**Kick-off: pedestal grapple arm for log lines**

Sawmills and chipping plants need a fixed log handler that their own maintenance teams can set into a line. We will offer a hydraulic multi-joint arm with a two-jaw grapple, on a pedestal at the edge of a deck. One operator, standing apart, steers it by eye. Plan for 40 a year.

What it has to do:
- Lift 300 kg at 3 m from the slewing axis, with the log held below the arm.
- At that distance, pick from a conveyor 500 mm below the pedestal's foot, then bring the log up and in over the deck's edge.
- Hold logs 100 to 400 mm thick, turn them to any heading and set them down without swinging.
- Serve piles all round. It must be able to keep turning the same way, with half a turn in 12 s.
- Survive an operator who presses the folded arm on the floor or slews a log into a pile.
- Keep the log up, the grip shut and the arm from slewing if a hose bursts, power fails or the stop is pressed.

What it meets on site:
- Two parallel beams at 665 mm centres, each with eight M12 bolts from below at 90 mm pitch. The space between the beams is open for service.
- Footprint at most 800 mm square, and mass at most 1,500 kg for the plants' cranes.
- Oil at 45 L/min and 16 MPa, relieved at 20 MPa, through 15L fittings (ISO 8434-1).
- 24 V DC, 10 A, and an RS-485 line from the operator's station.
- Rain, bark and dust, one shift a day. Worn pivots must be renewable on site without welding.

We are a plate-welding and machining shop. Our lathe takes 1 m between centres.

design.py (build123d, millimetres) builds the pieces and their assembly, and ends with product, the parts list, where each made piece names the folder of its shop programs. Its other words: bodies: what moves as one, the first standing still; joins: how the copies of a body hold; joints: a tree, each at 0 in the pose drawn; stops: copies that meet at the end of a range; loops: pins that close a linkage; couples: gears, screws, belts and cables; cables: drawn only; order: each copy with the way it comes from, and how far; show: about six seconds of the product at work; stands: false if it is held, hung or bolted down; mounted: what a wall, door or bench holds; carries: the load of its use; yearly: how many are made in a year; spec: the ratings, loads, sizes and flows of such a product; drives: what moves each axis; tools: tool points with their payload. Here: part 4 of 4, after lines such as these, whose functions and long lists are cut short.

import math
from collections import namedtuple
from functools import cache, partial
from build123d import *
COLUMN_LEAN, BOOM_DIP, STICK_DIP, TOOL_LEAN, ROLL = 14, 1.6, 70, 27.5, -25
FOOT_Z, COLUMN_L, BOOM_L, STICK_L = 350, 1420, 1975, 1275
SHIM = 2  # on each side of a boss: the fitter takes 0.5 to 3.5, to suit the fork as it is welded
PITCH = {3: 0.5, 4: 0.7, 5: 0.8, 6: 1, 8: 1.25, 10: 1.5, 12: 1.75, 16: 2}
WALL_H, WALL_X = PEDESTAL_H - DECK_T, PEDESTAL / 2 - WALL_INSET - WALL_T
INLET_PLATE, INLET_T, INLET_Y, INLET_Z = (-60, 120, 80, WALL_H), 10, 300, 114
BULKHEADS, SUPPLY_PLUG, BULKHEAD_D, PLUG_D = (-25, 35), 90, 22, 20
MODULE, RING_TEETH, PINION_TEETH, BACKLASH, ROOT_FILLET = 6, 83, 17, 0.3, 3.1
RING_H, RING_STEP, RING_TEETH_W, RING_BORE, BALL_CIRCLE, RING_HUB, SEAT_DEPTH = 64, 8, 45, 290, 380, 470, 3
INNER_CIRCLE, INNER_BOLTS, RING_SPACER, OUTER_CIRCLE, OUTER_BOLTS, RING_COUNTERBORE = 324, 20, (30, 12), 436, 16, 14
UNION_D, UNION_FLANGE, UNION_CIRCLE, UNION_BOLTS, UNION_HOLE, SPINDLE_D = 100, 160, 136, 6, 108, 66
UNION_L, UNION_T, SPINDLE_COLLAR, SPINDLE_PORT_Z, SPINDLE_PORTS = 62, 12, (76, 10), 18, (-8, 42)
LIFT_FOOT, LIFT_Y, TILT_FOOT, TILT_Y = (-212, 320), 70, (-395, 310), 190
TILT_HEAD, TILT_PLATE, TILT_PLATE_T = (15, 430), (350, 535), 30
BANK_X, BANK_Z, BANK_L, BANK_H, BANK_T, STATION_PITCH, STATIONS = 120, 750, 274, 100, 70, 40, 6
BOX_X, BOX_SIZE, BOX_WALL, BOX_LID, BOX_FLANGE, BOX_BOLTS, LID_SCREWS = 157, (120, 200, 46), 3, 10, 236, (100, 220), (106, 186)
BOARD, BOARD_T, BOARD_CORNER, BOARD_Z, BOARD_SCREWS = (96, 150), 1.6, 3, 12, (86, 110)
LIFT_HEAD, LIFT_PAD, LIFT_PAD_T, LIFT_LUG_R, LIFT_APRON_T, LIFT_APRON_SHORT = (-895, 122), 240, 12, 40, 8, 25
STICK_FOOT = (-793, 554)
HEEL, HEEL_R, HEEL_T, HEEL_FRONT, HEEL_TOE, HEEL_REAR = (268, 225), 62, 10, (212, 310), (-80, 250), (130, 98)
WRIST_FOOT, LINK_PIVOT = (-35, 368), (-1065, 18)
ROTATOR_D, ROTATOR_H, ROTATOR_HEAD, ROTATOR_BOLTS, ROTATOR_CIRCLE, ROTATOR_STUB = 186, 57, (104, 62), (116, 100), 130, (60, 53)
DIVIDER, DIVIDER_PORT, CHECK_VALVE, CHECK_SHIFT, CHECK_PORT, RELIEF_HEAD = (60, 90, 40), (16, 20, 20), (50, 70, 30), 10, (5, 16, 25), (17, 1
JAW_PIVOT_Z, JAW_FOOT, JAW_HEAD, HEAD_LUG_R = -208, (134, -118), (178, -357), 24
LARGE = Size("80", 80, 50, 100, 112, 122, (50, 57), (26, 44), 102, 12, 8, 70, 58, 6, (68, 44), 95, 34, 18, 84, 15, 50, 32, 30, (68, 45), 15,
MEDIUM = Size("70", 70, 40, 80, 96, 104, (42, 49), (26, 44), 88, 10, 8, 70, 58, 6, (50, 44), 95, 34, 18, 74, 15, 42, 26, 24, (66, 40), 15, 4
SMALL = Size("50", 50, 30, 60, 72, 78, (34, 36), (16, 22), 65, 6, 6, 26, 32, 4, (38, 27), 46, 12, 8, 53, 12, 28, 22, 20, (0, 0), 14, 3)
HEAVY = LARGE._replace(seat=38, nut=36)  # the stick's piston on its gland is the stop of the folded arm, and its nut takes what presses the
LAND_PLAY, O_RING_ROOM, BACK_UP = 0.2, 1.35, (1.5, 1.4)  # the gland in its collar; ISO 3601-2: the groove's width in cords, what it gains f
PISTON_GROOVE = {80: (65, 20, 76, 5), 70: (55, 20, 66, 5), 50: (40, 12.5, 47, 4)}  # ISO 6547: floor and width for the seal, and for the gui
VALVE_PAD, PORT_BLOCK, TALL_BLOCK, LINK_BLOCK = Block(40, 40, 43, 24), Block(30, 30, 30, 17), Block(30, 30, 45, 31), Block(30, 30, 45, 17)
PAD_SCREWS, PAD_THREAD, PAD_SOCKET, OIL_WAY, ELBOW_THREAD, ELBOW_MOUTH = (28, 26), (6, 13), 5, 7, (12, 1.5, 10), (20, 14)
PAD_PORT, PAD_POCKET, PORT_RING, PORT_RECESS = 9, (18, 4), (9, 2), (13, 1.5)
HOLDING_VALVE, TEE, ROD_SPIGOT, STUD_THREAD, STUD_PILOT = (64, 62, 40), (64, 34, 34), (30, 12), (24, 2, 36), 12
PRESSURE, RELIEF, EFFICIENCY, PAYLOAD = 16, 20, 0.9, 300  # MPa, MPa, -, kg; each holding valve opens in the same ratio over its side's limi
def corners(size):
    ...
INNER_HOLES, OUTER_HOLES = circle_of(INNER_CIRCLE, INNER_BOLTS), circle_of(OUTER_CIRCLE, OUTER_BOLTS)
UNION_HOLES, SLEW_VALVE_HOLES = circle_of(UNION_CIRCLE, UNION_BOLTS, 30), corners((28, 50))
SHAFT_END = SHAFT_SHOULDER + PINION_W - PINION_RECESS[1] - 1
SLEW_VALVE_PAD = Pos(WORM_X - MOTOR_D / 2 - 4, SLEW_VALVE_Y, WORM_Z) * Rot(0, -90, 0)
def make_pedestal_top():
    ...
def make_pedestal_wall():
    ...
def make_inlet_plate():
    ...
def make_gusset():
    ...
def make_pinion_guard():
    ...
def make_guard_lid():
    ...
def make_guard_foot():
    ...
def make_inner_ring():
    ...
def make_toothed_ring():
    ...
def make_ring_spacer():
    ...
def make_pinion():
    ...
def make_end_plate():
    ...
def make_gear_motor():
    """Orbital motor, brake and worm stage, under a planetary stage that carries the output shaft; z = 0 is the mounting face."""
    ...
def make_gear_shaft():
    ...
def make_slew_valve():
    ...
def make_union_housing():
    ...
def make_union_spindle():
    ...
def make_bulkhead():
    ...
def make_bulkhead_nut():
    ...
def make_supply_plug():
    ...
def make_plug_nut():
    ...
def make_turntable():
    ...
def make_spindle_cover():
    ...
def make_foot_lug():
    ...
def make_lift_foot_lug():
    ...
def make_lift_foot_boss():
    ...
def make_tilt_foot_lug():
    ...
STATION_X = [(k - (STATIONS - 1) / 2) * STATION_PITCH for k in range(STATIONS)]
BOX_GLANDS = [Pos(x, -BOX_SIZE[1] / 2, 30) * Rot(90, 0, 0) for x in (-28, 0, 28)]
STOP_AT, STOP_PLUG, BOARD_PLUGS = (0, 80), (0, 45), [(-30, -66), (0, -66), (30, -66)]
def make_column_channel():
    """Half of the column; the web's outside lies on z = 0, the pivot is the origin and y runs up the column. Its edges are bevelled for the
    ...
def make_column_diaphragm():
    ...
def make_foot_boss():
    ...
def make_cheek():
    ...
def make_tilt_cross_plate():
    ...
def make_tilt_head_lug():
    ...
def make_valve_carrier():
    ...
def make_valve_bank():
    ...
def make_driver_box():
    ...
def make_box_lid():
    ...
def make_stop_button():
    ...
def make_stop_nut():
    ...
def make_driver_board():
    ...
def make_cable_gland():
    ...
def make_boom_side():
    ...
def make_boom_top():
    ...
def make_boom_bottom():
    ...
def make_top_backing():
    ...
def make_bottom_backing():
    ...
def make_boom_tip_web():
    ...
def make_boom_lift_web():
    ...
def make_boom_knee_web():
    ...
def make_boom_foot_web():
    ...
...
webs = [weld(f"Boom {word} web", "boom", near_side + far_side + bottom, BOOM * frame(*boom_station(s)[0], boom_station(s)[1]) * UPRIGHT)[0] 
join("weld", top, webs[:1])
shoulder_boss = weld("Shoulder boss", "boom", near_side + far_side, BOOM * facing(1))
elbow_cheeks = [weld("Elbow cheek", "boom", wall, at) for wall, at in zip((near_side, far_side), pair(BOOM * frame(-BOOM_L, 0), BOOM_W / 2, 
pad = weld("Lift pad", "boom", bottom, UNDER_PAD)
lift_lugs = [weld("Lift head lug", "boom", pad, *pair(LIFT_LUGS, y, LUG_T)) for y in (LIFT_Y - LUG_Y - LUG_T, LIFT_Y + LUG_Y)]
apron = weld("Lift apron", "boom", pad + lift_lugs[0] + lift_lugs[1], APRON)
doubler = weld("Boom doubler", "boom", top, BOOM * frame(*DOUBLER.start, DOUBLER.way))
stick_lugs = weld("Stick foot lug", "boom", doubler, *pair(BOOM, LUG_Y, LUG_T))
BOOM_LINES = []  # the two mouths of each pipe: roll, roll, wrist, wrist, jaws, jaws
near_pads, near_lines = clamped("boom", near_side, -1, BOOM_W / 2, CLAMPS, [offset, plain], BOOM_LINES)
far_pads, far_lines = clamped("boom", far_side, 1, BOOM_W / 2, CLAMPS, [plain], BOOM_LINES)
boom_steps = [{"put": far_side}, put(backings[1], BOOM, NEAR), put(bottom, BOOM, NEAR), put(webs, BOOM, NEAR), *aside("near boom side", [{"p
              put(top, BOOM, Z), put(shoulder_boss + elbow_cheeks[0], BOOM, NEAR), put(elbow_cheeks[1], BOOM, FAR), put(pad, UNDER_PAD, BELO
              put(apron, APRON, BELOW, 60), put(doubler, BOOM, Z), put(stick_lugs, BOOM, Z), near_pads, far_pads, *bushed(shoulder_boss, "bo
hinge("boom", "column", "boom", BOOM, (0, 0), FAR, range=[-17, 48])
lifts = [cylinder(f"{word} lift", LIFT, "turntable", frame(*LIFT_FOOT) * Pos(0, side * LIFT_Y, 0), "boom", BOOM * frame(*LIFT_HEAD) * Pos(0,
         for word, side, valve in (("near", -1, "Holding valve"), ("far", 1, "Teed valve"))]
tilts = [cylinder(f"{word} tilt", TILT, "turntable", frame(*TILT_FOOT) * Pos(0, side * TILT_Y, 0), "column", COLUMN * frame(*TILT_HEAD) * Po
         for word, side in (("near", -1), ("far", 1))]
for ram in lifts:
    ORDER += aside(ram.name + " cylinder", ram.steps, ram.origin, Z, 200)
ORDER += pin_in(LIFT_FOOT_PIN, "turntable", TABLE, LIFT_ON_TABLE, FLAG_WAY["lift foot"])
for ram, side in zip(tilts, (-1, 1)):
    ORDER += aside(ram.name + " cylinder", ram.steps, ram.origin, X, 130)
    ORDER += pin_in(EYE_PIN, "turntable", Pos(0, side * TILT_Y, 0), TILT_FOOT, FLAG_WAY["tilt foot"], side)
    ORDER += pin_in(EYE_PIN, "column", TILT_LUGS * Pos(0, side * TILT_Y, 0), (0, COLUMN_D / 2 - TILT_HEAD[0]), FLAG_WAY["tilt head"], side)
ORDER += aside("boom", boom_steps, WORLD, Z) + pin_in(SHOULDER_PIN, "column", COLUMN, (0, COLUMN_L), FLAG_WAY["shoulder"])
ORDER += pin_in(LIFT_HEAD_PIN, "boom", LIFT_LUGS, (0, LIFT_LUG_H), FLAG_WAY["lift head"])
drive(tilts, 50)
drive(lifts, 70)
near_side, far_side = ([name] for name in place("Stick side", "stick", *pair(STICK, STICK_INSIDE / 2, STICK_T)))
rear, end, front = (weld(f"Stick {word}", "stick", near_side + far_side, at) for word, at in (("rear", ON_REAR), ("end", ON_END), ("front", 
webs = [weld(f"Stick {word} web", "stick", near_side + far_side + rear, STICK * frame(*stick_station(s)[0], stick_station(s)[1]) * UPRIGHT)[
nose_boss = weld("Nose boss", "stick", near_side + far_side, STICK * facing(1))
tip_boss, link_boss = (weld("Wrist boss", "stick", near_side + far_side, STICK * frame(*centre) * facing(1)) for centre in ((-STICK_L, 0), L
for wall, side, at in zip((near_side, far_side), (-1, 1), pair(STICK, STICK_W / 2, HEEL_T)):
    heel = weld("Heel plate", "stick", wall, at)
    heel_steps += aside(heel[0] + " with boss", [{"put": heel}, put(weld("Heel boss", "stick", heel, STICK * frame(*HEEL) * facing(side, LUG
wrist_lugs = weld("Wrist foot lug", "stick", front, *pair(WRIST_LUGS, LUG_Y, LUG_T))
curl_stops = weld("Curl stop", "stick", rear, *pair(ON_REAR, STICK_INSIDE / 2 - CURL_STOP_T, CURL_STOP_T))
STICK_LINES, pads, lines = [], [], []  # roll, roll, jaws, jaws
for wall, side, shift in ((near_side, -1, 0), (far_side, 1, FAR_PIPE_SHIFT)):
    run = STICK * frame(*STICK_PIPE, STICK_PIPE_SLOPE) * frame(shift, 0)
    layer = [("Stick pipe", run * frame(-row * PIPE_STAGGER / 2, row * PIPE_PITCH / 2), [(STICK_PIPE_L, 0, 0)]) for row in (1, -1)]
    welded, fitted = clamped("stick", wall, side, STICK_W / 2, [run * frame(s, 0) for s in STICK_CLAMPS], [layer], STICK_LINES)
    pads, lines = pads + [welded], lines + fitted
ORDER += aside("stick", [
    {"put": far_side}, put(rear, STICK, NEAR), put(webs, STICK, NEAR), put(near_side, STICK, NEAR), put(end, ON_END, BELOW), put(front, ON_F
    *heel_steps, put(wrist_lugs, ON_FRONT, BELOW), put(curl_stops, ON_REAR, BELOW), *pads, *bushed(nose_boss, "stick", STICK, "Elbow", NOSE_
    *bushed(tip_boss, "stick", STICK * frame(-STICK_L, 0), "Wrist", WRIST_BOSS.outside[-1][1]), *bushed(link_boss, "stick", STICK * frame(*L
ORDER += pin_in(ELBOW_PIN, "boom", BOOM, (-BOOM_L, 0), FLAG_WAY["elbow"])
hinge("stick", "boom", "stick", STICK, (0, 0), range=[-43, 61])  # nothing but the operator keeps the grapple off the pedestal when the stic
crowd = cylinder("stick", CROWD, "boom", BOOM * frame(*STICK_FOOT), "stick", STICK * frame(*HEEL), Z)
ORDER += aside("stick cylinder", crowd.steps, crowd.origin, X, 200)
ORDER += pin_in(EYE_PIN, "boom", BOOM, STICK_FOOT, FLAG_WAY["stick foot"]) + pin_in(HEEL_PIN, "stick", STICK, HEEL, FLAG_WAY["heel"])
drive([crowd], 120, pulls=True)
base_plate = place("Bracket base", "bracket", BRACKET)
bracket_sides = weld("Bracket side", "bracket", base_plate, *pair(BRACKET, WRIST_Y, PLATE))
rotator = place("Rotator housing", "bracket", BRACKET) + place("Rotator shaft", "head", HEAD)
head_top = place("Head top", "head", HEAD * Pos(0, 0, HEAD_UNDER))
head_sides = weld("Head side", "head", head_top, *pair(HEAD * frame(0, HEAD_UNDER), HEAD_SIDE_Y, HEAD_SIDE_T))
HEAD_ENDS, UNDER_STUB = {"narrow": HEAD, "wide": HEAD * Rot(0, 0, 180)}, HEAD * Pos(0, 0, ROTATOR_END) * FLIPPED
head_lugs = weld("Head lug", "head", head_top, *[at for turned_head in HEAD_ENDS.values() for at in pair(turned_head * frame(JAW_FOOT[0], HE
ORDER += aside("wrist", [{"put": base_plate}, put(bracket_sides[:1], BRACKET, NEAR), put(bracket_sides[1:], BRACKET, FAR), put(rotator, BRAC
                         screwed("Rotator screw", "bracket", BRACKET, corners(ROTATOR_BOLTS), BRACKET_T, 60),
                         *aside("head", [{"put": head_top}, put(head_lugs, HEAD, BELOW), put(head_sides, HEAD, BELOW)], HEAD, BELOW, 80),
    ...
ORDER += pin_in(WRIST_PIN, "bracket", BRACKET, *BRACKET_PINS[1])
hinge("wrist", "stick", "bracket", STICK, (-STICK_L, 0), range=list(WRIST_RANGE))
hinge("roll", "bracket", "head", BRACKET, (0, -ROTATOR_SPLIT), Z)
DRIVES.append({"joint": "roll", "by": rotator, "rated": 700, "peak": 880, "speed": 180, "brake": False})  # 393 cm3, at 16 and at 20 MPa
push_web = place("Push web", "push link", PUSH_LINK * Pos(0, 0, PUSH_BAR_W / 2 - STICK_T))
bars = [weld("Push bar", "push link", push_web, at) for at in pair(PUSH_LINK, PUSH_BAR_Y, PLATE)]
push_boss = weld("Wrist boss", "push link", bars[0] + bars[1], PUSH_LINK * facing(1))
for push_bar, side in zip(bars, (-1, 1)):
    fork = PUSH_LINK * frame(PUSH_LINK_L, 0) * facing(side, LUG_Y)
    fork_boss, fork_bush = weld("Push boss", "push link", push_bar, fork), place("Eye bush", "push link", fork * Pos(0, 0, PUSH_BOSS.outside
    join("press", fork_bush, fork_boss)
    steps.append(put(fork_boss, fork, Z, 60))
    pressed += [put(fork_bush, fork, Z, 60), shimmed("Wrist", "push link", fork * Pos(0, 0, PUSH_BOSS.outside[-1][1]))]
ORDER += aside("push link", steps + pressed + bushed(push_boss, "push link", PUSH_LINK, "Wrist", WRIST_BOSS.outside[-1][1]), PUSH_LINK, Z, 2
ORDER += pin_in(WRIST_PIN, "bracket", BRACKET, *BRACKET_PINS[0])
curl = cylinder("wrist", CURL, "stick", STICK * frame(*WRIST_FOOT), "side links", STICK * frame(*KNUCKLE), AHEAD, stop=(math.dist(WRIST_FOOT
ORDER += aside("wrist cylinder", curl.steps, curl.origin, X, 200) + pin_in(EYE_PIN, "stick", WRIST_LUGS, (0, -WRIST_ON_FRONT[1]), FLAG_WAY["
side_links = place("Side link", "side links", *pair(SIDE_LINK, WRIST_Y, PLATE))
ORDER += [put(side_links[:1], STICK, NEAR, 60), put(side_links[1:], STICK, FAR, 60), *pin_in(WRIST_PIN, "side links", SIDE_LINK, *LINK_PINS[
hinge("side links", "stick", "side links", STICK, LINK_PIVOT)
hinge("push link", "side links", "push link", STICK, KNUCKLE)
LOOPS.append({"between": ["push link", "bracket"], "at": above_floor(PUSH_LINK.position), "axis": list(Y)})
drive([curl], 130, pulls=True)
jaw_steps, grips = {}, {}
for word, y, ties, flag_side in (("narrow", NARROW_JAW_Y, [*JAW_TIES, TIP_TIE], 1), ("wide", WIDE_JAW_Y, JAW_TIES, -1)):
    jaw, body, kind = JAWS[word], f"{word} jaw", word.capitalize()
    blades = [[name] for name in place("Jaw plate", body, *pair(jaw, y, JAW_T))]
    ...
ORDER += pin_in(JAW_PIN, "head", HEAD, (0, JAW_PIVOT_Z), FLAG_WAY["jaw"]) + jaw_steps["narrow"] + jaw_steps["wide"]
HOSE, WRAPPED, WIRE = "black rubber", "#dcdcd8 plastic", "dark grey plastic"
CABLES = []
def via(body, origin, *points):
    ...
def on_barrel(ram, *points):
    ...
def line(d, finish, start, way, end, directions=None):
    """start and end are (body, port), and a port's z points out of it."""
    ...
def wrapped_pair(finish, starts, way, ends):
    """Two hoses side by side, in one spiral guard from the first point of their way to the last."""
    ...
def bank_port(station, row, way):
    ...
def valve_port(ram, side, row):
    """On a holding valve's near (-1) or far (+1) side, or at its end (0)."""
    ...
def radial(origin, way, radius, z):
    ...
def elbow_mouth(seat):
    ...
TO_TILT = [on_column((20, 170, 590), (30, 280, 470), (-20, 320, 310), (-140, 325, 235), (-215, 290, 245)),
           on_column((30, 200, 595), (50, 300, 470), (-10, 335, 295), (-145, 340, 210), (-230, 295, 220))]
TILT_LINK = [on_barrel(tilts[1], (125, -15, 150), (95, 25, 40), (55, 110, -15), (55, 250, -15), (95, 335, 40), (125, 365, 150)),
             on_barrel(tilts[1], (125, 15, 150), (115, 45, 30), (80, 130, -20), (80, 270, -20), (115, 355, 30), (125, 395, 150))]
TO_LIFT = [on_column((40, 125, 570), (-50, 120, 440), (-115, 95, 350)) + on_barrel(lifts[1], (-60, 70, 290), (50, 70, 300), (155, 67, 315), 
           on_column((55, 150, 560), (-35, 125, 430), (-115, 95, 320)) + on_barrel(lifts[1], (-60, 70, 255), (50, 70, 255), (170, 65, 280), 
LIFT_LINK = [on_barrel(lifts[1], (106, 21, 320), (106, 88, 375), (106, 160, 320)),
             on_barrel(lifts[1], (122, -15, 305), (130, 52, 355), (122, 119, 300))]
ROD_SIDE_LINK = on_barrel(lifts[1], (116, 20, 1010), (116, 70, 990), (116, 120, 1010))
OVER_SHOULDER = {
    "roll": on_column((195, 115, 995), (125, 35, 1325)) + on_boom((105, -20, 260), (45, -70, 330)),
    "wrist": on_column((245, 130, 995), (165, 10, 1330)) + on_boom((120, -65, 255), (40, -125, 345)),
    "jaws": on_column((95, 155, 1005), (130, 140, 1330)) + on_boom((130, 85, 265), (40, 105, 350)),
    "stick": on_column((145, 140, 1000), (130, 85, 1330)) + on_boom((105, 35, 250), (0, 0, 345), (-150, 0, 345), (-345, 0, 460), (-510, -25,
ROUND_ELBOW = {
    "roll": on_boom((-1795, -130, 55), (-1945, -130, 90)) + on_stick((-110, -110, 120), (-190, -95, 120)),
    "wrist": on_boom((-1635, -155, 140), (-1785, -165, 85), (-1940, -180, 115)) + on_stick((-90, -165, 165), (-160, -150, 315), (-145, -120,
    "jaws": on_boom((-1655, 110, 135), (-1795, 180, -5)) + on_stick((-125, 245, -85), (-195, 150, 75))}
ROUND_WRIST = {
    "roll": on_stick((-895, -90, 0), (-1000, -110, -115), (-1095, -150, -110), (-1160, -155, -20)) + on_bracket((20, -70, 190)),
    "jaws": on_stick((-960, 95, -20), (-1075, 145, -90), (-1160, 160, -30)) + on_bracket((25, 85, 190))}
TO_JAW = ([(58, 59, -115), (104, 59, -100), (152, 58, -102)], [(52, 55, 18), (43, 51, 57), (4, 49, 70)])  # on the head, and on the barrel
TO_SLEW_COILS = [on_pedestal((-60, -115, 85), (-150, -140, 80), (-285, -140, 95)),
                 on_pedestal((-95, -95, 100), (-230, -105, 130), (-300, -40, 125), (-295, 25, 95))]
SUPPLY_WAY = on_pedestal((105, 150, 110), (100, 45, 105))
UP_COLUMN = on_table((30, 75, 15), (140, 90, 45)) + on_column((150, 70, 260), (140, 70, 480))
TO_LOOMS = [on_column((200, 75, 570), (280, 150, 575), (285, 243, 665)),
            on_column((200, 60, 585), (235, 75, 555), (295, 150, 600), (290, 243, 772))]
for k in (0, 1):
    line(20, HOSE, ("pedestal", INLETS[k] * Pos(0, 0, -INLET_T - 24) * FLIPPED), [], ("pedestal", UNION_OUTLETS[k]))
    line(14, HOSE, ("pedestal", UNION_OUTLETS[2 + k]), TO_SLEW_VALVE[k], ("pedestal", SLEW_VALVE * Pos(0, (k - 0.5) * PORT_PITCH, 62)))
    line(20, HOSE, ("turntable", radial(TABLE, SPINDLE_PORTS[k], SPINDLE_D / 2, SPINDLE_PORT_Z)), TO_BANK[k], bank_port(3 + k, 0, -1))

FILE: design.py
# The link between the tilt cylinders runs round their feet, clear of the lift barrels as these swing forward.
for row in (0, 1):
    line(14, HOSE, bank_port(0, row, -1), TO_TILT[row], valve_port(tilts[1], 1, row))
    line(14, HOSE, valve_port(tilts[1], 0, row), TILT_LINK[row], valve_port(tilts[0], 0, row))
    body, tee = valve_port(lifts[1], 0, row)
    line(16, HOSE, bank_port(1, row, -1), TO_LIFT[row], (body, tee * Pos(-TEE[2], 0, TEE[1]) * Rot(0, -90, 0)))
    line(14, HOSE, (body, tee * Pos(0, 0, TEE[0])), LIFT_LINK[row], valve_port(lifts[0], 0, row))
far_elbow, near_elbow = ((f"{ram.name} barrel", elbow_mouth(ram.pads[1] * Pos(0, 0, LINK_BLOCK.height))) for ram in lifts[::-1])
line(12, HOSE, far_elbow, ROD_SIDE_LINK, near_elbow)


def pipe_mouths(body, lines, first, end):
    return [(body, mouths[end]) for mouths in lines[first:first + 2]]

# Roll and wrist lines pass the elbow on the near side, jaw lines on the far side
for word, station, first in (("roll", 4, 0), ("wrist", 5, 2), ("jaws", 2, 4)):
    wrapped_pair(WRAPPED, [bank_port(station, row, 1) for row in (0, 1)], OVER_SHOULDER[word], pipe_mouths("boom", BOOM_LINES, first, 0)[::-1])
wrapped_pair(WRAPPED, [bank_port(3, row, 1) for row in (0, 1)], OVER_SHOULDER["stick"], [valve_port(crowd, -1, row) for row in (1, 0)])
wrapped_pair(WRAPPED, pipe_mouths("boom", BOOM_LINES, 2, 1), ROUND_ELBOW["wrist"], [valve_port(curl, -1, row) for row in (0, 1)])
for word, finish, on_the_boom, on_the_stick in (("roll", WRAPPED, 0, 0), ("jaws", HOSE, 4, 2)):
    wrapped_pair(finish, pipe_mouths("boom", BOOM_LINES, on_the_boom, 1), ROUND_ELBOW[word], pipe_mouths("stick", STICK_LINES, on_the_stick, 1))
    wrapped_pair(WRAPPED, pipe_mouths("stick", STICK_LINES, on_the_stick, 0), ROUND_WRIST[word],
                 [("bracket", BRACKET * Pos(x, y, ROTATOR_HEAD[1] + 16)) for x, y in ROTATOR_PORTS[on_the_stick:on_the_stick + 2]])

for word, ends in HEAD_ENDS.items():
    grip, barrel = grips[word], f"{word} jaw barrel"
    for side in (-1, 1):
        outlet, inlet = ends * Pos(0, 0, ROTATOR_END) * FLIPPED * DIVIDER_PORTS[1, -side], grip.valve * CHECK_PORTS[-side]
        way = via("head", ends, *[(x, side * y, z) for x, y, z in TO_JAW[0]]) + on_barrel(grip, *[(-x, side * y, z) for x, y, z in TO_JAW[1]])
        line(10, HOSE, ("head", elbow_mouth(outlet)), way, (barrel, elbow_mouth(inlet)))
    line(10, HOSE, (barrel, radial(grip.valve, 0, CHECK_SHIFT + CHECK_VALVE[0] / 2, CHECK_PORT[1])), [], (barrel, elbow_mouth(grip.pads[1])))

# Electrics
SLIP_RING_LEADS = [("pedestal", radial(Pos(0, 0, WALL_H), way, UNION_D / 2, 8 - UNION_L)) for way in (10, 215, 255)]
GLAND_MOUTHS = [("column", BOX * at * Pos(0, 0, 25)) for at in BOX_GLANDS]
line(9, WIRE, ("pedestal", INLETS[2] * Pos(0, 0, -INLET_T - 14) * FLIPPED), SUPPLY_WAY, SLIP_RING_LEADS[0])
for k, y in enumerate((-62, 62)):
    line(6, WIRE, SLIP_RING_LEADS[2 - k], TO_SLEW_COILS[k], ("pedestal", SLEW_VALVE * Pos(0, y, 70)))
line(9, WIRE, ("turntable", radial(TABLE, 85, SPINDLE_D / 2, SPINDLE_PORT_Z)), UP_COLUMN, GLAND_MOUTHS[0])
for k, row in enumerate((62, -62)):
    line(9, WIRE, GLAND_MOUTHS[1 + k], TO_LOOMS[k] + via("column", BANK, *[(x, row, BANK_T + 76) for x in STATION_X[:0:-1]]), ("column", BANK * Pos(STATION_X[0], row, BANK_T + 76) * Rot(0, 90, 0)))
for at, (x, y) in zip(BOX_GLANDS, BOARD_PLUGS):
    line(6, WIRE, ("column", BOX * at * Pos(0, 0, -8) * FLIPPED), [], ("column", BOX * Pos(x, y, BOARD_Z + BOARD_T + 8) * Rot(90, 0, 0)))
# The stop button's leads lie in a loop over the board, one above the other, so that the lid can be held aside while their plug goes in
STOP_LOOP, STOP_LOOP_Z = [(-18, 44), (-36, -5), (-18, -23), (0, -5), (0, 30)], 42
for x in (-2.5, 2.5):
    service_loop = via("column", BOX, *[(*point, STOP_LOOP_Z + x) for point in STOP_LOOP])
    line(2.5, "red plastic", ("column", STOP * Pos(x, -11, -18) * Rot(90, 0, 0)), service_loop, ("column", BOX * Pos(STOP_PLUG[0] + x, STOP_PLUG[1], BOARD_Z + BOARD_T + 8)))

if __name__ == "__main__":
    assembly = Compound(children=[
        *[at * make_pedestal_top() for at in AT["Pedestal top"]],  # Pedestal top
        *[at * make_pedestal_wall() for at in AT["Pedestal wall"]],  # Pedestal wall
        *[at * make_inlet_plate() for at in AT["Inlet plate"]],  # Inlet plate
        *[at * make_gusset() for at in AT["Gusset"]],  # Gusset
        *[at * make_pinion_guard() for at in AT["Pinion guard"]],  # Pinion guard
        *[at * make_guard_lid() for at in AT["Guard lid"]],  # Guard lid
        *[at * make_guard_foot() for at in AT["Guard foot"]],  # Guard foot
        *[at * hexagon_bolt(8, 20) for at in AT["Guard bolt"]],  # Guard bolt
        *[at * make_bulkhead() for at in AT["Bulkhead fitting"]],  # Bulkhead fitting
        *[at * make_supply_plug() for at in AT["Supply plug"]],  # Supply plug
        *[at * make_bulkhead_nut() for at in AT["Bulkhead nut"]],  # Bulkhead nut
        *[at * make_plug_nut() for at in AT["Plug nut"]],  # Plug nut
        *[at * make_turntable() for at in AT["Turntable"]],  # Turntable
        *[at * make_foot_lug() for at in AT["Foot lug"]],  # Foot lug
        *[at * make_lift_foot_boss() for at in AT["Lift foot boss"]],  # Lift foot boss
        *[at * make_lift_foot_lug() for at in AT["Lift foot lug"]],  # Lift foot lug
        *[at * make_tilt_foot_lug() for at in AT["Tilt foot lug"]],  # Tilt foot lug
        *[at * make_toothed_ring() for at in AT["Toothed ring"]],  # Toothed ring
        *[at * make_inner_ring() for at in AT["Inner ring"]],  # Inner ring
        *[at * cap_screw(16, 65) for at in AT["Ring screw"]],  # Ring screw
        *[at * make_ring_spacer() for at in AT["Ring spacer"]],  # Ring spacer
        *[at * hexagon_bolt(16, 65) for at in AT["Ring bolt"]],  # Ring bolt
        *[at * make_gear_motor() for at in AT["Gear motor"]],  # Gear motor
        *[at * make_gear_shaft() for at in AT["Gear shaft"]],  # Gear shaft
        *[at * make_pinion() for at in AT["Pinion"]],  # Pinion
        *[at * make_union_housing() for at in AT["Union housing"]],  # Union housing
        *[at * make_union_spindle() for at in AT["Union spindle"]],  # Union spindle
        *[at * cap_screw(10, 30) for at in AT["Union screw"]],  # Union screw
        *[at * make_spindle_cover() for at in AT["Spindle cover"]],  # Spindle cover
        *[at * hexagon_bolt(10, 20) for at in AT["Blanking bolt"]],  # Blanking bolt
        *[at * make_end_plate() for at in AT["End plate"]],  # End plate
        *[at * hexagon_bolt(10, 25) for at in AT["Pinion bolt"]],  # Pinion bolt
        *[at * make_slew_valve() for at in AT["Slew valve"]],  # Slew valve
        *[at * cap_screw(5, 60) for at in AT["Valve screw M5"]],  # Valve screw M5
        *[at * cap_screw(12, 75) for at in AT["Screw M12"]],  # Screw M12
        *[at * make_column_channel() for at in AT["Column channel"]],  # Column channel
        *[at * make_column_diaphragm() for at in AT["Column diaphragm"]],  # Column diaphragm
        *[at * make_foot_boss() for at in AT["Foot boss"]],  # Foot boss
        *[at * make_cheek() for at in AT["Cheek"]],  # Cheek
        *[at * make_tilt_cross_plate() for at in AT["Tilt cross plate"]],  # Tilt cross plate
        *[at * make_tilt_head_lug() for at in AT["Tilt head lug"]],  # Tilt head lug
        *[at * make_valve_carrier() for at in AT["Valve carrier"]],  # Valve carrier
        *[at * make_main_bush() for at in AT["Main bush"]],  # Main bush
        *[at * dust_seal(60) for at in AT["Main dust seal"]],  # Main dust seal
        *[at * shim(60) for at in AT["Main shim"]],  # Main shim
        *[at * make_valve_bank() for at in AT["Valve bank"]],  # Valve bank
        *[at * cap_screw(8, 80) for at in AT["Bank screw"]],  # Bank screw
        *[at * make_driver_box() for at in AT["Driver box"]],  # Driver box
        *[at * cap_screw(5, 12) for at in AT["Box screw"]],  # Box screw
        *[at * make_cable_gland() for at in AT["Cable gland"]],  # Cable gland
        *[at * make_driver_board() for at in AT["Driver board"]],  # Driver board
        *[at * cap_screw(3, 8) for at in AT["Board screw"]],  # Board screw
        *[at * make_box_lid() for at in AT["Box lid"]],  # Box lid
        *[at * make_stop_button() for at in AT["Stop button"]],  # Stop button
        *[at * make_stop_nut() for at in AT["Stop button nut"]],  # Stop button nut
        *[at * cap_screw(4, 20) for at in AT["Lid screw"]],  # Lid screw
        *[at * make_foot_pin() for at in AT["Foot pin"]],  # Foot pin
        *[at * make_big_flag() for at in AT["Big flag"]],  # Big flag
        *[at * make_grease_nipple() for at in AT["Grease nipple"]],  # Grease nipple
        *[at * hexagon_bolt(12, 30) for at in AT["Flag bolt M12"]],  # Flag bolt M12
        *[at * make_boom_side() for at in AT["Boom side"]],  # Boom side
        *[at * make_top_backing() for at in AT["Top backing"]],  # Top backing
        *[at * make_bottom_backing() for at in AT["Bottom backing"]],  # Bottom backing
        *[at * make_boom_bottom() for at in AT["Boom bottom"]],  # Boom bottom
        *[at * make_boom_top() for at in AT["Boom top"]],  # Boom top
        *[at * make_boom_tip_web() for at in AT["Boom tip web"]],  # Boom tip web
        *[at * make_boom_lift_web() for at in AT["Boom lift web"]],  # Boom lift web
        *[at * make_boom_knee_web() for at in AT["Boom knee web"]],  # Boom knee web
        *[at * make_boom_foot_web() for at in AT["Boom foot web"]],  # Boom foot web
        *[at * make_shoulder_boss() for at in AT["Shoulder boss"]],  # Shoulder boss
        *[at * make_elbow_cheek() for at in AT["Elbow cheek"]],  # Elbow cheek
        *[at * make_lift_pad() for at in AT["Lift pad"]],  # Lift pad
        *[at * make_lift_head_lug() for at in AT["Lift head lug"]],  # Lift head lug
        *[at * make_lift_apron() for at in AT["Lift apron"]],  # Lift apron
        *[at * make_boom_doubler() for at in AT["Boom doubler"]],  # Boom doubler
        *[at * make_stick_foot_lug() for at in AT["Stick foot lug"]],  # Stick foot lug
        *[at * make_clamp_pad() for at in AT["Clamp pad"]],  # Clamp pad
        *[at * make_clamp_half() for at in AT["Clamp half"]],  # Clamp half
        *[at * make_upper_offset_pipe() for at in AT["Upper offset pipe"]],  # Upper offset pipe
        *[at * make_pipe_union() for at in AT["Pipe union"]],  # Pipe union
        *[at * make_lower_offset_pipe() for at in AT["Lower offset pipe"]],  # Lower offset pipe
        *[at * make_clamp_cap() for at in AT["Clamp cap"]],  # Clamp cap
        *[at * make_upper_pipe() for at in AT["Upper pipe"]],  # Upper pipe
        *[at * make_lower_pipe() for at in AT["Lower pipe"]],  # Lower pipe
        *[at * hexagon_bolt(8, 65) for at in AT["Long clamp bolt"]],  # Long clamp bolt
        *[at * hexagon_bolt(8, 40) for at in AT["Clamp bolt"]],  # Clamp bolt
        *[at * make_lift_tube() for at in AT["Lift tube"]],  # Lift tube
        *[at * make_cap_80() for at in AT["Cap 80"]],  # Cap 80
        *[at * make_collar_80() for at in AT["Collar 80"]],  # Collar 80
        *[at * make_eye() for at in AT["Eye"]],  # Eye
        *[at * make_lift_feed_pipe() for at in AT["Lift feed pipe"]],  # Lift feed pipe
        *[at * make_port_block() for at in AT["Port block"]],  # Port block
        *[at * make_tall_port_block() for at in AT["Tall port block"]],  # Tall port block
        *[at * make_link_block() for at in AT["Link block"]],  # Link block
        *[at * make_valve_pad() for at in AT["Valve pad"]],  # Valve pad
        *[at * make_eye_bush() for at in AT["Eye bush"]],  # Eye bush
        *[at * make_lift_rod() for at in AT["Lift rod"]],  # Lift rod
        *[at * make_neck_80() for at in AT["Neck 80"]],  # Neck 80
        *[at * make_gland_80() for at in AT["Gland 80"]],  # Gland 80
        *[at * make_piston_80() for at in AT["Piston 80"]],  # Piston 80
        *[at * rod_seal(LARGE) for at in AT["Rod seal 50"]],  # Rod seal 50
        *[at * o_ring(77.5, 4) for at in AT["Gland O-ring 80"]],  # Gland O-ring 80
        *[at * back_up_ring(LARGE) for at in AT["Back-up ring 80"]],  # Back-up ring 80
        *[at * wiper(LARGE) for at in AT["Wiper 50"]],  # Wiper 50
        *[at * piston_seal(LARGE) for at in AT["Piston seal 80"]],  # Piston seal 80
        *[at * o_ring(31, 3) for at in AT["Piston O-ring 32"]],  # Piston O-ring 32
        *[at * make_piston_stud() for at in AT["Piston stud"]],  # Piston stud
        *[at * hexagon_nut(30, 46, 25.6, 7) for at in AT["Piston nut M30"]],  # Piston nut M30
        *[at * cap_screw(8, 30) for at in AT["Gland screw M8"]],  # Gland screw M8
        *[at * make_holding_valve() for at in AT["Holding valve"]],  # Holding valve
        *[at * o_ring(*PORT_RING) for at in AT["Port O-ring"]],  # Port O-ring
        *[at * make_teed_valve() for at in AT["Teed valve"]],  # Teed valve
        *[at * make_port_elbow() for at in AT["Link elbow"]],  # Link elbow
        *[at * cap_screw(6, 50) for at in AT["Valve screw M6"]],  # Valve screw M6
        *[at * make_tilt_tube() for at in AT["Tilt tube"]],  # Tilt tube
        *[at * make_tilt_feed_pipe() for at in AT["Tilt feed pipe"]],  # Tilt feed pipe
        *[at * make_tilt_rod() for at in AT["Tilt rod"]],  # Tilt rod
        *[at * make_cap_post() for at in AT["Cap post"]],  # Cap post
        *[at * make_collar_post() for at in AT["Collar post"]],  # Collar post
        *[at * make_tilt_cover() for at in AT["Tilt cover"]],  # Tilt cover
        *[at * make_lift_foot_pin() for at in AT["Lift foot pin"]],  # Lift foot pin
        *[at * make_flag() for at in AT["Flag"]],  # Flag
        *[at * hexagon_bolt(10, 20) for at in AT["Flag bolt M10"]],  # Flag bolt M10
        *[at * make_eye_pin() for at in AT["Eye pin"]],  # Eye pin
        *[at * make_shoulder_pin() for at in AT["Shoulder pin"]],  # Shoulder pin
        *[at * make_lift_head_pin() for at in AT["Lift head pin"]],  # Lift head pin
        *[at * make_stick_side() for at in AT["Stick side"]],  # Stick side
        *[at * make_stick_rear() for at in AT["Stick rear"]],  # Stick rear
        *[at * make_stick_end() for at in AT["Stick end"]],  # Stick end
        *[at * make_stick_front() for at in AT["Stick front"]],  # Stick front
        *[at * make_stick_tip_web() for at in AT["Stick tip web"]],  # Stick tip web
        *[at * make_stick_middle_web() for at in AT["Stick middle web"]],  # Stick middle web
        *[at * make_stick_root_web() for at in AT["Stick root web"]],  # Stick root web
        *[at * make_nose_boss() for at in AT["Nose boss"]],  # Nose boss
        *[at * make_wrist_boss() for at in AT["Wrist boss"]],  # Wrist boss
        *[at * make_heel_plate() for at in AT["Heel plate"]],  # Heel plate
        *[at * make_heel_boss() for at in AT["Heel boss"]],  # Heel boss
        *[at * make_wrist_foot_lug() for at in AT["Wrist foot lug"]],  # Wrist foot lug
        *[at * make_curl_stop() for at in AT["Curl stop"]],  # Curl stop
        *[at * make_stick_pipe() for at in AT["Stick pipe"]],  # Stick pipe
        *[at * make_elbow_bush() for at in AT["Elbow bush"]],  # Elbow bush
        *[at * dust_seal(50) for at in AT["Elbow dust seal"]],  # Elbow dust seal
        *[at * shim(50) for at in AT["Elbow shim"]],  # Elbow shim
        *[at * make_wrist_bush() for at in AT["Wrist bush"]],  # Wrist bush
        *[at * dust_seal(40) for at in AT["Wrist dust seal"]],  # Wrist dust seal
        *[at * shim(40) for at in AT["Wrist shim"]],  # Wrist shim
        *[at * make_elbow_pin() for at in AT["Elbow pin"]],  # Elbow pin
        *[at * make_stick_tube() for at in AT["Stick tube"]],  # Stick tube
        *[at * make_stick_feed_pipe() for at in AT["Stick feed pipe"]],  # Stick feed pipe
        *[at * make_stick_rod() for at in AT["Stick rod"]],  # Stick rod
        *[at * make_stop_piston() for at in AT["Stop piston"]],  # Stop piston
        *[at * o_ring(37, 3) for at in AT["Piston O-ring 38"]],  # Piston O-ring 38
        *[at * hexagon_nut(36, 55, 28, 8) for at in AT["Piston nut M36"]],  # Piston nut M36
        *[at * make_heel_pin() for at in AT["Heel pin"]],  # Heel pin
        *[at * make_bracket_base() for at in AT["Bracket base"]],  # Bracket base
        *[at * make_bracket_side() for at in AT["Bracket side"]],  # Bracket side
        *[at * make_rotator_housing() for at in AT["Rotator housing"]],  # Rotator housing
        *[at * make_rotator_shaft() for at in AT["Rotator shaft"]],  # Rotator shaft
        *[at * make_head_top() for at in AT["Head top"]],  # Head top
        *[at * make_head_side() for at in AT["Head side"]],  # Head side
        *[at * make_head_lug() for at in AT["Head lug"]],  # Head lug
        *[at * cap_screw(16, 40) for at in AT["Rotator screw"]],  # Rotator screw
        *[at * make_flow_divider() for at in AT["Flow divider"]],  # Flow divider
        *[at * make_wrist_pin() for at in AT["Wrist pin"]],  # Wrist pin
        *[at * make_circlip() for at in AT["Circlip"]],  # Circlip
        *[at * make_push_web() for at in AT["Push web"]],  # Push web
        *[at * make_push_bar() for at in AT["Push bar"]],  # Push bar
        *[at * make_push_boss() for at in AT["Push boss"]],  # Push boss
        *[at * make_wrist_tube() for at in AT["Wrist tube"]],  # Wrist tube

        *[at * make_cap_70() for at in AT["Cap 70"]],  # Cap 70
        *[at * make_collar_70() for at in AT["Collar 70"]],  # Collar 70
        *[at * make_wrist_feed_pipe() for at in AT["Wrist feed pipe"]],  # Wrist feed pipe
        *[at * make_wrist_rod() for at in AT["Wrist rod"]],  # Wrist rod
        *[at * make_neck_70() for at in AT["Neck 70"]],  # Neck 70
        *[at * make_gland_70() for at in AT["Gland 70"]],  # Gland 70
        *[at * make_piston_70() for at in AT["Piston 70"]],  # Piston 70
        *[at * rod_seal(MEDIUM) for at in AT["Rod seal 40"]],  # Rod seal 40
        *[at * o_ring(67.5, 4) for at in AT["Gland O-ring 70"]],  # Gland O-ring 70
        *[at * back_up_ring(MEDIUM) for at in AT["Back-up ring 70"]],  # Back-up ring 70
        *[at * wiper(MEDIUM) for at in AT["Wiper 40"]],  # Wiper 40
        *[at * piston_seal(MEDIUM) for at in AT["Piston seal 70"]],  # Piston seal 70
        *[at * o_ring(25, 3) for at in AT["Piston O-ring 26"]],  # Piston O-ring 26
        *[at * hexagon_nut(24, 36, 21.5, 7.2) for at in AT["Piston nut M24"]],  # Piston nut M24
        *[at * make_side_link() for at in AT["Side link"]],  # Side link
        *[at * make_jaw_plate() for at in AT["Jaw plate"]],  # Jaw plate
        *[at * make_jaw_strip() for at in AT["Jaw strip"]],  # Jaw strip
        *[at * make_narrow_spacer() for at in AT["Narrow spacer"]],  # Narrow spacer
        *[at * make_narrow_tie() for at in AT["Narrow tie"]],  # Narrow tie
        *[at * make_narrow_hub() for at in AT["Narrow hub"]],  # Narrow hub
        *[at * make_jaw_bush() for at in AT["Jaw bush"]],  # Jaw bush
        *[at * shim(35) for at in AT["Jaw shim"]],  # Jaw shim
        *[at * make_jaw_tube() for at in AT["Jaw tube"]],  # Jaw tube
        *[at * make_cap_50() for at in AT["Cap 50"]],  # Cap 50
        *[at * make_collar_50() for at in AT["Collar 50"]],  # Collar 50
        *[at * make_small_eye() for at in AT["Small eye"]],  # Small eye
        *[at * make_small_eye_bush() for at in AT["Small eye bush"]],  # Small eye bush
        *[at * make_jaw_rod() for at in AT["Jaw rod"]],  # Jaw rod
        *[at * make_gland_50() for at in AT["Gland 50"]],  # Gland 50
        *[at * make_piston_50() for at in AT["Piston 50"]],  # Piston 50
        *[at * rod_seal(SMALL) for at in AT["Rod seal 30"]],  # Rod seal 30
        *[at * o_ring(48, 3) for at in AT["Gland O-ring 50"]],  # Gland O-ring 50
        *[at * back_up_ring(SMALL) for at in AT["Back-up ring 50"]],  # Back-up ring 50
        *[at * wiper(SMALL) for at in AT["Wiper 30"]],  # Wiper 30
        *[at * piston_seal(SMALL) for at in AT["Piston seal 50"]],  # Piston seal 50
        *[at * o_ring(21, 3) for at in AT["Piston O-ring 22"]],  # Piston O-ring 22
        *[at * hexagon_nut(20, 30, 18, 6) for at in AT["Piston nut M20"]],  # Piston nut M20
        *[at * cap_screw(6, 25) for at in AT["Gland screw M6"]],  # Gland screw M6
        *[at * make_port_elbow() for at in AT["Port elbow"]],  # Port elbow
        *[at * make_check_valve() for at in AT["Check valve"]],  # Check valve
        *[at * make_head_lug_pin() for at in AT["Head lug pin"]],  # Head lug pin
        *[at * make_small_flag() for at in AT["Small flag"]],  # Small flag
        *[at * hexagon_bolt(8, 16) for at in AT["Flag bolt M8"]],  # Flag bolt M8
        *[at * make_narrow_jaw_pin() for at in AT["Narrow jaw pin"]],  # Narrow jaw pin
        *[at * make_wide_spacer() for at in AT["Wide spacer"]],  # Wide spacer
        *[at * make_wide_tie() for at in AT["Wide tie"]],  # Wide tie
        *[at * make_wide_hub() for at in AT["Wide hub"]],  # Wide hub
        *[at * make_wide_jaw_pin() for at in AT["Wide jaw pin"]],  # Wide jaw pin
        *[at * make_jaw_pin() for at in AT["Jaw pin"]],  # Jaw pin
        *[at * make_flag() for at in AT["Jaw flag"]],  # Jaw flag
    ])

WHITE, BLACK = "#f2f2ef paint", "#17171b paint"
S355, BRONZE = "structural steel S355", "phosphor bronze"


def made(material, finish, *names, **more):
    return {name: {"folder": name.lower().replace(" ", "_"), "material": material, "finish": finish, **more} for name in names}


def thread(male, d, start, end, pitch=None):
    return {"male": male, "d": d, "pitch": pitch or PITCH[d], "from": list(start), "to": list(end)}


def tapped(d, centres, z0, z1, origin=WORLD):
    return [thread(False, d, spot(origin, x, y, z0), spot(origin, x, y, z1)) for x, y in centres]


def elbow_threads(ports):
    diameter, pitch, depth = ELBOW_THREAD
    return [thread(False, diameter, port.position, spot(port, 0, 0, -depth), pitch) for port in ports.values()]


def unit(name, finish, grams, threads=(), material="steel"):
    return {"bought": name, "finish": finish, "material": material, "grams": grams, **({"threads": list(threads)} if threads else {})}


def seal(name, finish="#1d5fa8 plastic", material="TPU"):
    return {"bought": name, "finish": finish, "material": material}


SLEWING_RING = "four-point ball slewing ring, ball circle 380, module 6, 83 outside teeth, sealed, with centring diameters, static tilting moment 49 kN m"
GEAR_MOTOR = "hydraulic gear motor: orbital motor 40 cm3, spring-applied brake, worm gearbox 5:1 into a planetary stage 4:1 on taper roller bearings, splined shaft, 1200 N m at 16 MPa"
ROTARY_UNION = "hydraulic rotary union, 2 passages 25 MPa, with 8-way slip ring 10 A and drive pin"
ROTATOR = "flanged rotator: hydraulic orbital motor 393 cm3, 1100 N m at 25 MPa, static tilting moment 10 kN m, two passages through the shaft"
HOLDING = "dual counterbalance valve 60 L/min, flanged"
ELBOW, ELBOW_STUD = "hydraulic elbow fitting M12 x 1.5", [thread(True, ELBOW_THREAD[0], (0, 0, 0), (0, 0, -8), ELBOW_THREAD[1])]
# Screws are 8.8, those of the slewing ring, gear motor, rotator and glands 10.9; all of them, and the piston studs, are set with thread locker, which is not listed
SCREWS = {"Ring screw": "ISO4762 M16x65", "Ring bolt": "ISO4017 M16x65", "Rotator screw": "ISO4762 M16x40", "Screw M12": "ISO4762 M12x75", "Union screw": "ISO4762 M10x30", "Bank screw": "ISO4762 M8x80",
          "Valve screw M6": "ISO4762 M6x50", "Valve screw M5": "ISO4762 M5x60", "Box screw": "ISO4762 M5x12", "Lid screw": "ISO4762 M4x20", "Board screw": "ISO4762 M3x8",
          "Pinion bolt": "ISO4017 M10x25", "Flag bolt M12": "ISO4017 M12x30", "Flag bolt M10": "ISO4017 M10x20", "Flag bolt M8": "ISO4017 M8x16",
          "Guard bolt": "ISO4017 M8x20", "Blanking bolt": "ISO4017 M10x20", "Clamp bolt": "ISO4017 M8x40", "Long clamp bolt": "ISO4017 M8x65", "Piston nut M24": "ISO10511 M24x2", "Piston nut M20": "ISO10511 M20x1.5"}
SIZES = (LARGE, MEDIUM, SMALL)

PIECES = {
    **made(S355, WHITE, "Pedestal top", "Pedestal wall", "Inlet plate", "Gusset", "Turntable", "Foot lug", "Lift foot lug", "Lift foot boss", "Tilt foot lug",
           "Column channel", "Column diaphragm", "Foot boss", "Cheek", "Tilt cross plate", "Tilt head lug", "Valve carrier",
           "Boom side", "Boom top", "Boom bottom", "Top backing", "Bottom backing", "Boom tip web", "Boom lift web", "Boom knee web", "Boom foot web",
           "Shoulder boss", "Elbow cheek", "Lift pad", "Lift head lug", "Lift apron", "Boom doubler", "Stick foot lug", "Clamp pad",
           "Stick side", "Stick rear", "Stick end", "Stick front", "Stick tip web", "Stick middle web", "Stick root web", "Nose boss", "Wrist boss", "Heel plate", "Heel boss", "Wrist foot lug", "Curl stop",
           "Side link", "Push bar", "Push web", "Push boss", "Bracket side", "Bracket base", "Big flag", "Flag",
           "Tilt tube", "Lift tube", "Stick tube", "Wrist tube", "Cap 80", "Cap 70", "Collar 80", "Collar 70", "Neck 80", "Neck 70", "Eye", "Port block", "Tall port block", "Link block", "Valve pad", "Cap post", "Collar post", "Tilt cover"),
    **made("mild steel S235", WHITE, "Tilt feed pipe", "Lift feed pipe", "Stick feed pipe", "Wrist feed pipe", "Upper pipe", "Lower pipe", "Upper offset pipe", "Lower offset pipe", "Stick pipe"),
    **made(S355, BLACK, "Head top", "Head side", "Head lug", "Narrow hub", "Wide hub", "Narrow spacer", "Wide spacer", "Narrow tie", "Wide tie", "Jaw tube", "Cap 50", "Collar 50", "Small eye", "Small flag", "Pinion guard", "Guard lid", "Guard foot"),
    **made("rubber NBR", "black rubber", "Spindle cover"),
    "Jaw flag": {"folder": "flag", "material": S355, "finish": BLACK},
    **made("wear steel 450 HB", BLACK, "Jaw plate", "Jaw strip"),
    **made("alloy steel 42CrMo4", "steel", "Pinion", "Foot pin", "Shoulder pin", "Elbow pin", "Lift foot pin", "Lift head pin", "Eye pin", "Heel pin", "Wrist pin", "Jaw pin", "Head lug pin", "Wide jaw pin", "Narrow jaw pin"),
    **made("steel C45", "chrome", "Tilt rod", "Stick rod", "Wrist rod", "Jaw rod"),
    **made("steel C45", "chrome", "Lift rod", threads=[thread(False, STUD_THREAD[0], (0, 0, STUD_PILOT), (0, 0, STUD_PILOT + STUD_THREAD[2] + 4), STUD_THREAD[1])]),
    **made("alloy steel 42CrMo4", "steel", "Piston stud", threads=[thread(True, STUD_THREAD[0], (0, 0, STUD_PILOT + 2 * STUD_THREAD[1]), (0, 0, STUD_PILOT + STUD_THREAD[2]), STUD_THREAD[1])]),
    **made("steel C45", "steel", "Piston 80", "Piston 70", "Piston 50", "Stop piston"),
    **made("steel C45", "zinc steel", "End plate"),
    **made("ductile iron", "blackened steel", "Gland 80", "Gland 70", "Gland 50"),
    **made(BRONZE, "bronze", "Main bush", "Elbow bush", "Wrist bush", "Eye bush", "Jaw bush", "Small eye bush"),
    **made("FR4", "green plastic", "Driver board"),
    **{name: {"bought": size} for name, size in SCREWS.items()},
    "Gland screw M8": {"bought": "ISO4762 M8x30", "finish": "blackened steel"}, "Gland screw M6": {"bought": "ISO4762 M6x25", "finish": "blackened steel"},
    "Piston nut M30": unit("prevailing-torque nut ISO 10512 M30 x 2, class 10", "zinc steel", 230, [thread(False, 30, (0, 0, 0), (0, 0, 32.6), 2)]),
    "Piston nut M36": unit("prevailing-torque nut DIN 985 M36 x 2, class 10", "zinc steel", 410, [thread(False, 36, (0, 0, 0), (0, 0, 36), 2)]),
    "Ring spacer": unit(f"hardened spacer washer 17 x {RING_SPACER[0]} x {RING_SPACER[1]}", "blackened steel", 45),
    **{f"{kind} shim": unit(f"shim washer {shim_size(d)[0]:g} x {shim_size(d)[1]} x {SHIM}", "steel", round(math.pi / 4 * (shim_size(d)[1] ** 2 - d ** 2) * SHIM * 0.00785))
       for kind, d in (("Main", 60), ("Elbow", 50), ("Wrist", 40), ("Jaw", 35))},
    "Inner ring": unit(SLEWING_RING, "blackened steel", 19000, tapped(16, INNER_HOLES, 0, RING_H - RING_STEP)),
    "Toothed ring": unit(SLEWING_RING, "blackened steel", 31000),
    "Gear motor": unit(GEAR_MOTOR, "dark grey paint", 42000, tapped(5, SLEW_VALVE_HOLES, 0, -14, SLEW_VALVE_PAD)),
    "Gear shaft": unit(GEAR_MOTOR, "steel", 3500, tapped(10, [(0, 0)], SHAFT_END, SHAFT_END - 26)),
    "Slew valve": unit("proportional valve that mounts on an orbital motor, with crossover reliefs and brake release, two coils 24 V 0.8 A", "dark grey paint", 2200),
    "Union housing": unit(ROTARY_UNION, "dark grey paint", 3400),
    "Union spindle": unit(ROTARY_UNION, "steel", 4200),
    "Bulkhead fitting": unit("bulkhead union ISO 8434-1 15L", "zinc steel", 140, [thread(True, BULKHEAD_D, (0, 0, -2), (0, 0, -INLET_T - 24), 1.5)]),
    "Bulkhead nut": unit("bulkhead lock nut M22 x 1.5", "zinc steel", 25, [thread(False, BULKHEAD_D, (0, 0, 0), (0, 0, 8), 1.5)]),
    "Supply plug": unit("keyed panel socket, 5 poles, 24 V 10 A, IP67", "nickel", 70, [thread(True, PLUG_D, (0, 0, -2), (0, 0, -INLET_T - 14), 1.5)], "brass"),
    "Plug nut": unit("lock nut M20 x 1.5", "nickel", 14, [thread(False, PLUG_D, (0, 0, 0), (0, 0, 6), 1.5)], "brass"),
    "Valve bank": unit("six-station proportional valve bank, 45 L/min, relief 20 MPa, pressure limiter on each work port, twelve coils 24 V 0.8 A", "dark grey paint", 24000),
    "Holding valve": unit(HOLDING, WHITE, 1200),
    "Teed valve": unit(HOLDING + ", and two swivel run tees ISO 8434-1 12L", WHITE, 1450),
    "Check valve": unit(f"double pilot-operated check valve 20 L/min, 35 MPa, with a vented relief of {RELIEF} MPa round each check, on a banjo bolt M12 x 1.5", "blackened steel", 750,
                        ELBOW_STUD + elbow_threads(CHECK_PORTS)),
    "Flow divider": unit("flow divider and combiner 50:50, 20 L/min, with a 3 MPa bypass round each leg, flanged, with its port O-rings", "blackened steel", 1450, elbow_threads(DIVIDER_PORTS)),
    "Port elbow": unit(ELBOW, "blackened steel", 45, ELBOW_STUD),
    "Link elbow": unit(ELBOW, WHITE, 45, ELBOW_STUD),
    "Rotator housing": unit(ROTATOR, "blackened steel", 10500, tapped(16, corners(ROTATOR_BOLTS), 0, -26)),

    "Rotator shaft": unit(ROTATOR, "steel", 7800, tapped(16, ROTATOR_HOLES, -ROTATOR_H, -ROTATOR_SPLIT - 1) + tapped(PAD_THREAD[0], corners(PAD_SCREWS), ROTATOR_END, ROTATOR_END + PAD_THREAD[1])),
    "Driver box": unit("die-cast aluminium enclosure 200 x 120 x 56 with mounting flanges, IP66: base", "light grey paint", 590,
                       tapped(3, corners(BOARD_SCREWS), BOARD_Z, BOARD_Z - 9) + tapped(4, corners(LID_SCREWS), BOX_SIZE[2], BOX_SIZE[2] - 14)
                       + [thread(False, 16, at.position, spot(at, 0, 0, -BOX_WALL), 1.5) for at in BOX_GLANDS], "aluminium"),
    "Box lid": unit("lid with gasket for a die-cast enclosure 200 x 120", "light grey paint", 230, material="aluminium"),
    "Stop button": unit("emergency stop button 22 mm, normally closed, 24 V 10 A", "red plastic", 45, [thread(True, 22, (0, 0, -1), (0, 0, -24), 1)], "PA6"),
    "Stop button nut": unit("ring nut M22 x 1", "black plastic", 3, [thread(False, 22, (0, 0, 0), (0, 0, 6), 1)], "PA6"),
    "Cable gland": {"bought": "GLAND M16"},
    "Grease nipple": unit("grease nipple DIN 71412 A M10 x 1", "zinc steel", 6, [thread(True, 10, (0, 0, 0), (0, 0, -5.5), 1)]),
    "Circlip": unit("circlip DIN 471 40 x 1.75", "blackened steel", 6, material="spring steel") | {"flexible": True},
    "Clamp half": unit("twin pipe clamp half DIN 3015-3 for 15 mm", "white plastic", 12, material="PP"),
    "Clamp cap": unit("twin pipe clamp half DIN 3015-3 for 15 mm, with its steel cover plate", "white plastic", 45, material="PP"),
    "Pipe union": unit("straight union ISO 8434-1 15L with cutting rings", WHITE, 130),
    **{f"{kind} dust seal": seal(f"pivot dust seal {d} x {d + SEAL_RECESS[0]} x 3.5", "black rubber", "rubber NBR") for kind, d in (("Main", 60), ("Elbow", 50), ("Wrist", 40))},
    **{f"Rod seal {s.rod}": seal(f"U-cup rod seal {s.rod} x {s.rod + 2 * seal_section(s)} x 7") for s in SIZES},
    **{f"Wiper {s.rod}": seal(f"metal-cased rod wiper {s.rod} x {s.rod + WIPER[0]} x {WIPER[1]}", "black rubber", "rubber NBR") for s in SIZES},
    **{f"Piston seal {s.name}": seal(f"compact piston seal {s.bore} x {PISTON_GROOVE[s.bore][0]} x {PISTON_GROOVE[s.bore][1]}, double-acting, with its two guide rings") for s in SIZES},
    **{f"Gland O-ring {s.name}": {"bought": f"ORING {gland_shape(s).grooves[0][0]:g}x{s.cord}", "material": "rubber NBR"} for s in SIZES},
    **{f"Back-up ring {s.name}": seal(f"back-up ring ISO 3601-4, {gland_shape(s).grooves[0][0]:g} x {s.throat} x {BACK_UP[1]}, 55 Shore D") for s in SIZES},
    "Port O-ring": {"bought": f"ORING {PORT_RING[0]}x{PORT_RING[1]}", "material": "rubber NBR"},
    **{f"Piston O-ring {s.seat}": {"bought": f"ORING {s.seat - 1}x3", "material": "rubber NBR"} for s in (*SIZES, HEAVY)},
}


def strokes(tilt, boom, stick, wrist, jaws):
    column = COLUMN * frame(0, 0, tilt)
    spans = [(tilts[0], frame(*TILT_FOOT), column * frame(*TILT_HEAD)),
             (lifts[0], frame(*LIFT_FOOT), column * frame(0, COLUMN_L, COLUMN_LEAN + BOOM_DIP - boom) * frame(*LIFT_HEAD)),
             (crowd, frame(*STICK_FOOT), frame(-BOOM_L, 0, STICK_DIP - BOOM_DIP + stick) * frame(*HEEL)),
             (curl, frame(*WRIST_FOOT), frame(*knuckle_at(wrist))),
             *[(grip, frame(*JAW_FOOT), frame(0, JAW_PIVOT_Z, jaws) * frame(*JAW_HEAD)) for grip in grips.values()]]
    return {f"{ram.name} stroke": round((foot.position - head.position).length - ram.length, 1) for ram, foot, head in spans}


# seconds, slew, roll, tilt, boom, stick, wrist, jaws: it reaches out with open jaws, grips, lifts and swings, sets down and lets go
WORK_CYCLE = [(1.5, 0, 25, 13, 14, -10, 18, 42), (0.8, 0, 25, 13, 14, -10, 18, 0), (2, -50, 90, -6, 36, -25, 80, 0), (1.5, -50, 90, 4, 16, 22, 15, 42)]

product = {
    "name": "Pedestal hydraulic grapple arm",
    "yearly": 40,
    "pieces": PIECES,
    "bodies": BODIES,
    "joins": JOINS,
    "joints": JOINTS,
    "loops": LOOPS,
    "stops": STOPS,
    "couples": [{"follows": "pinion", "drive": "slew", "ratio": -RING_TEETH / PINION_TEETH, "between": ["Pinion-1", "Toothed ring-1"]}],
    "drives": DRIVES,
    "tools": [{"on": "Head top-1", "at": above_floor(spot(HEAD, 0, 0, JAW_PIVOT_Z - 350)), "payload_kg": PAYLOAD}],
    "cables": CABLES,
    "order": ORDER,
    "show": [{"move": {"slew": slew, "roll": roll, **strokes(*angles)}, "seconds": seconds} for seconds, slew, roll, *angles in WORK_CYCLE],
    "carries": [{"on": [f"Jaw plate-{k}" for k in range(1, 5)], "newtons": round(9.81 * PAYLOAD)}],
    "stands": False,
    "mounted": ["Pedestal wall-1", "Pedestal wall-2"],
    "spec": {"grams": 1300000, "volts": 24, "loads": [{"in": ram.tube, "bar": 10 * RELIEF} for ram in (tilts[0], lifts[0], crowd, curl, grips["narrow"])],
             "flows": [{"of": "oil", "bar": 10 * PRESSURE, "bore": OIL_WAY - 1, "in": above_floor(spot(curl.valve, PAD_PORT, 0, -3)), "out": above_floor(spot(curl.pads[1], 0, 0, -5))}]},
}
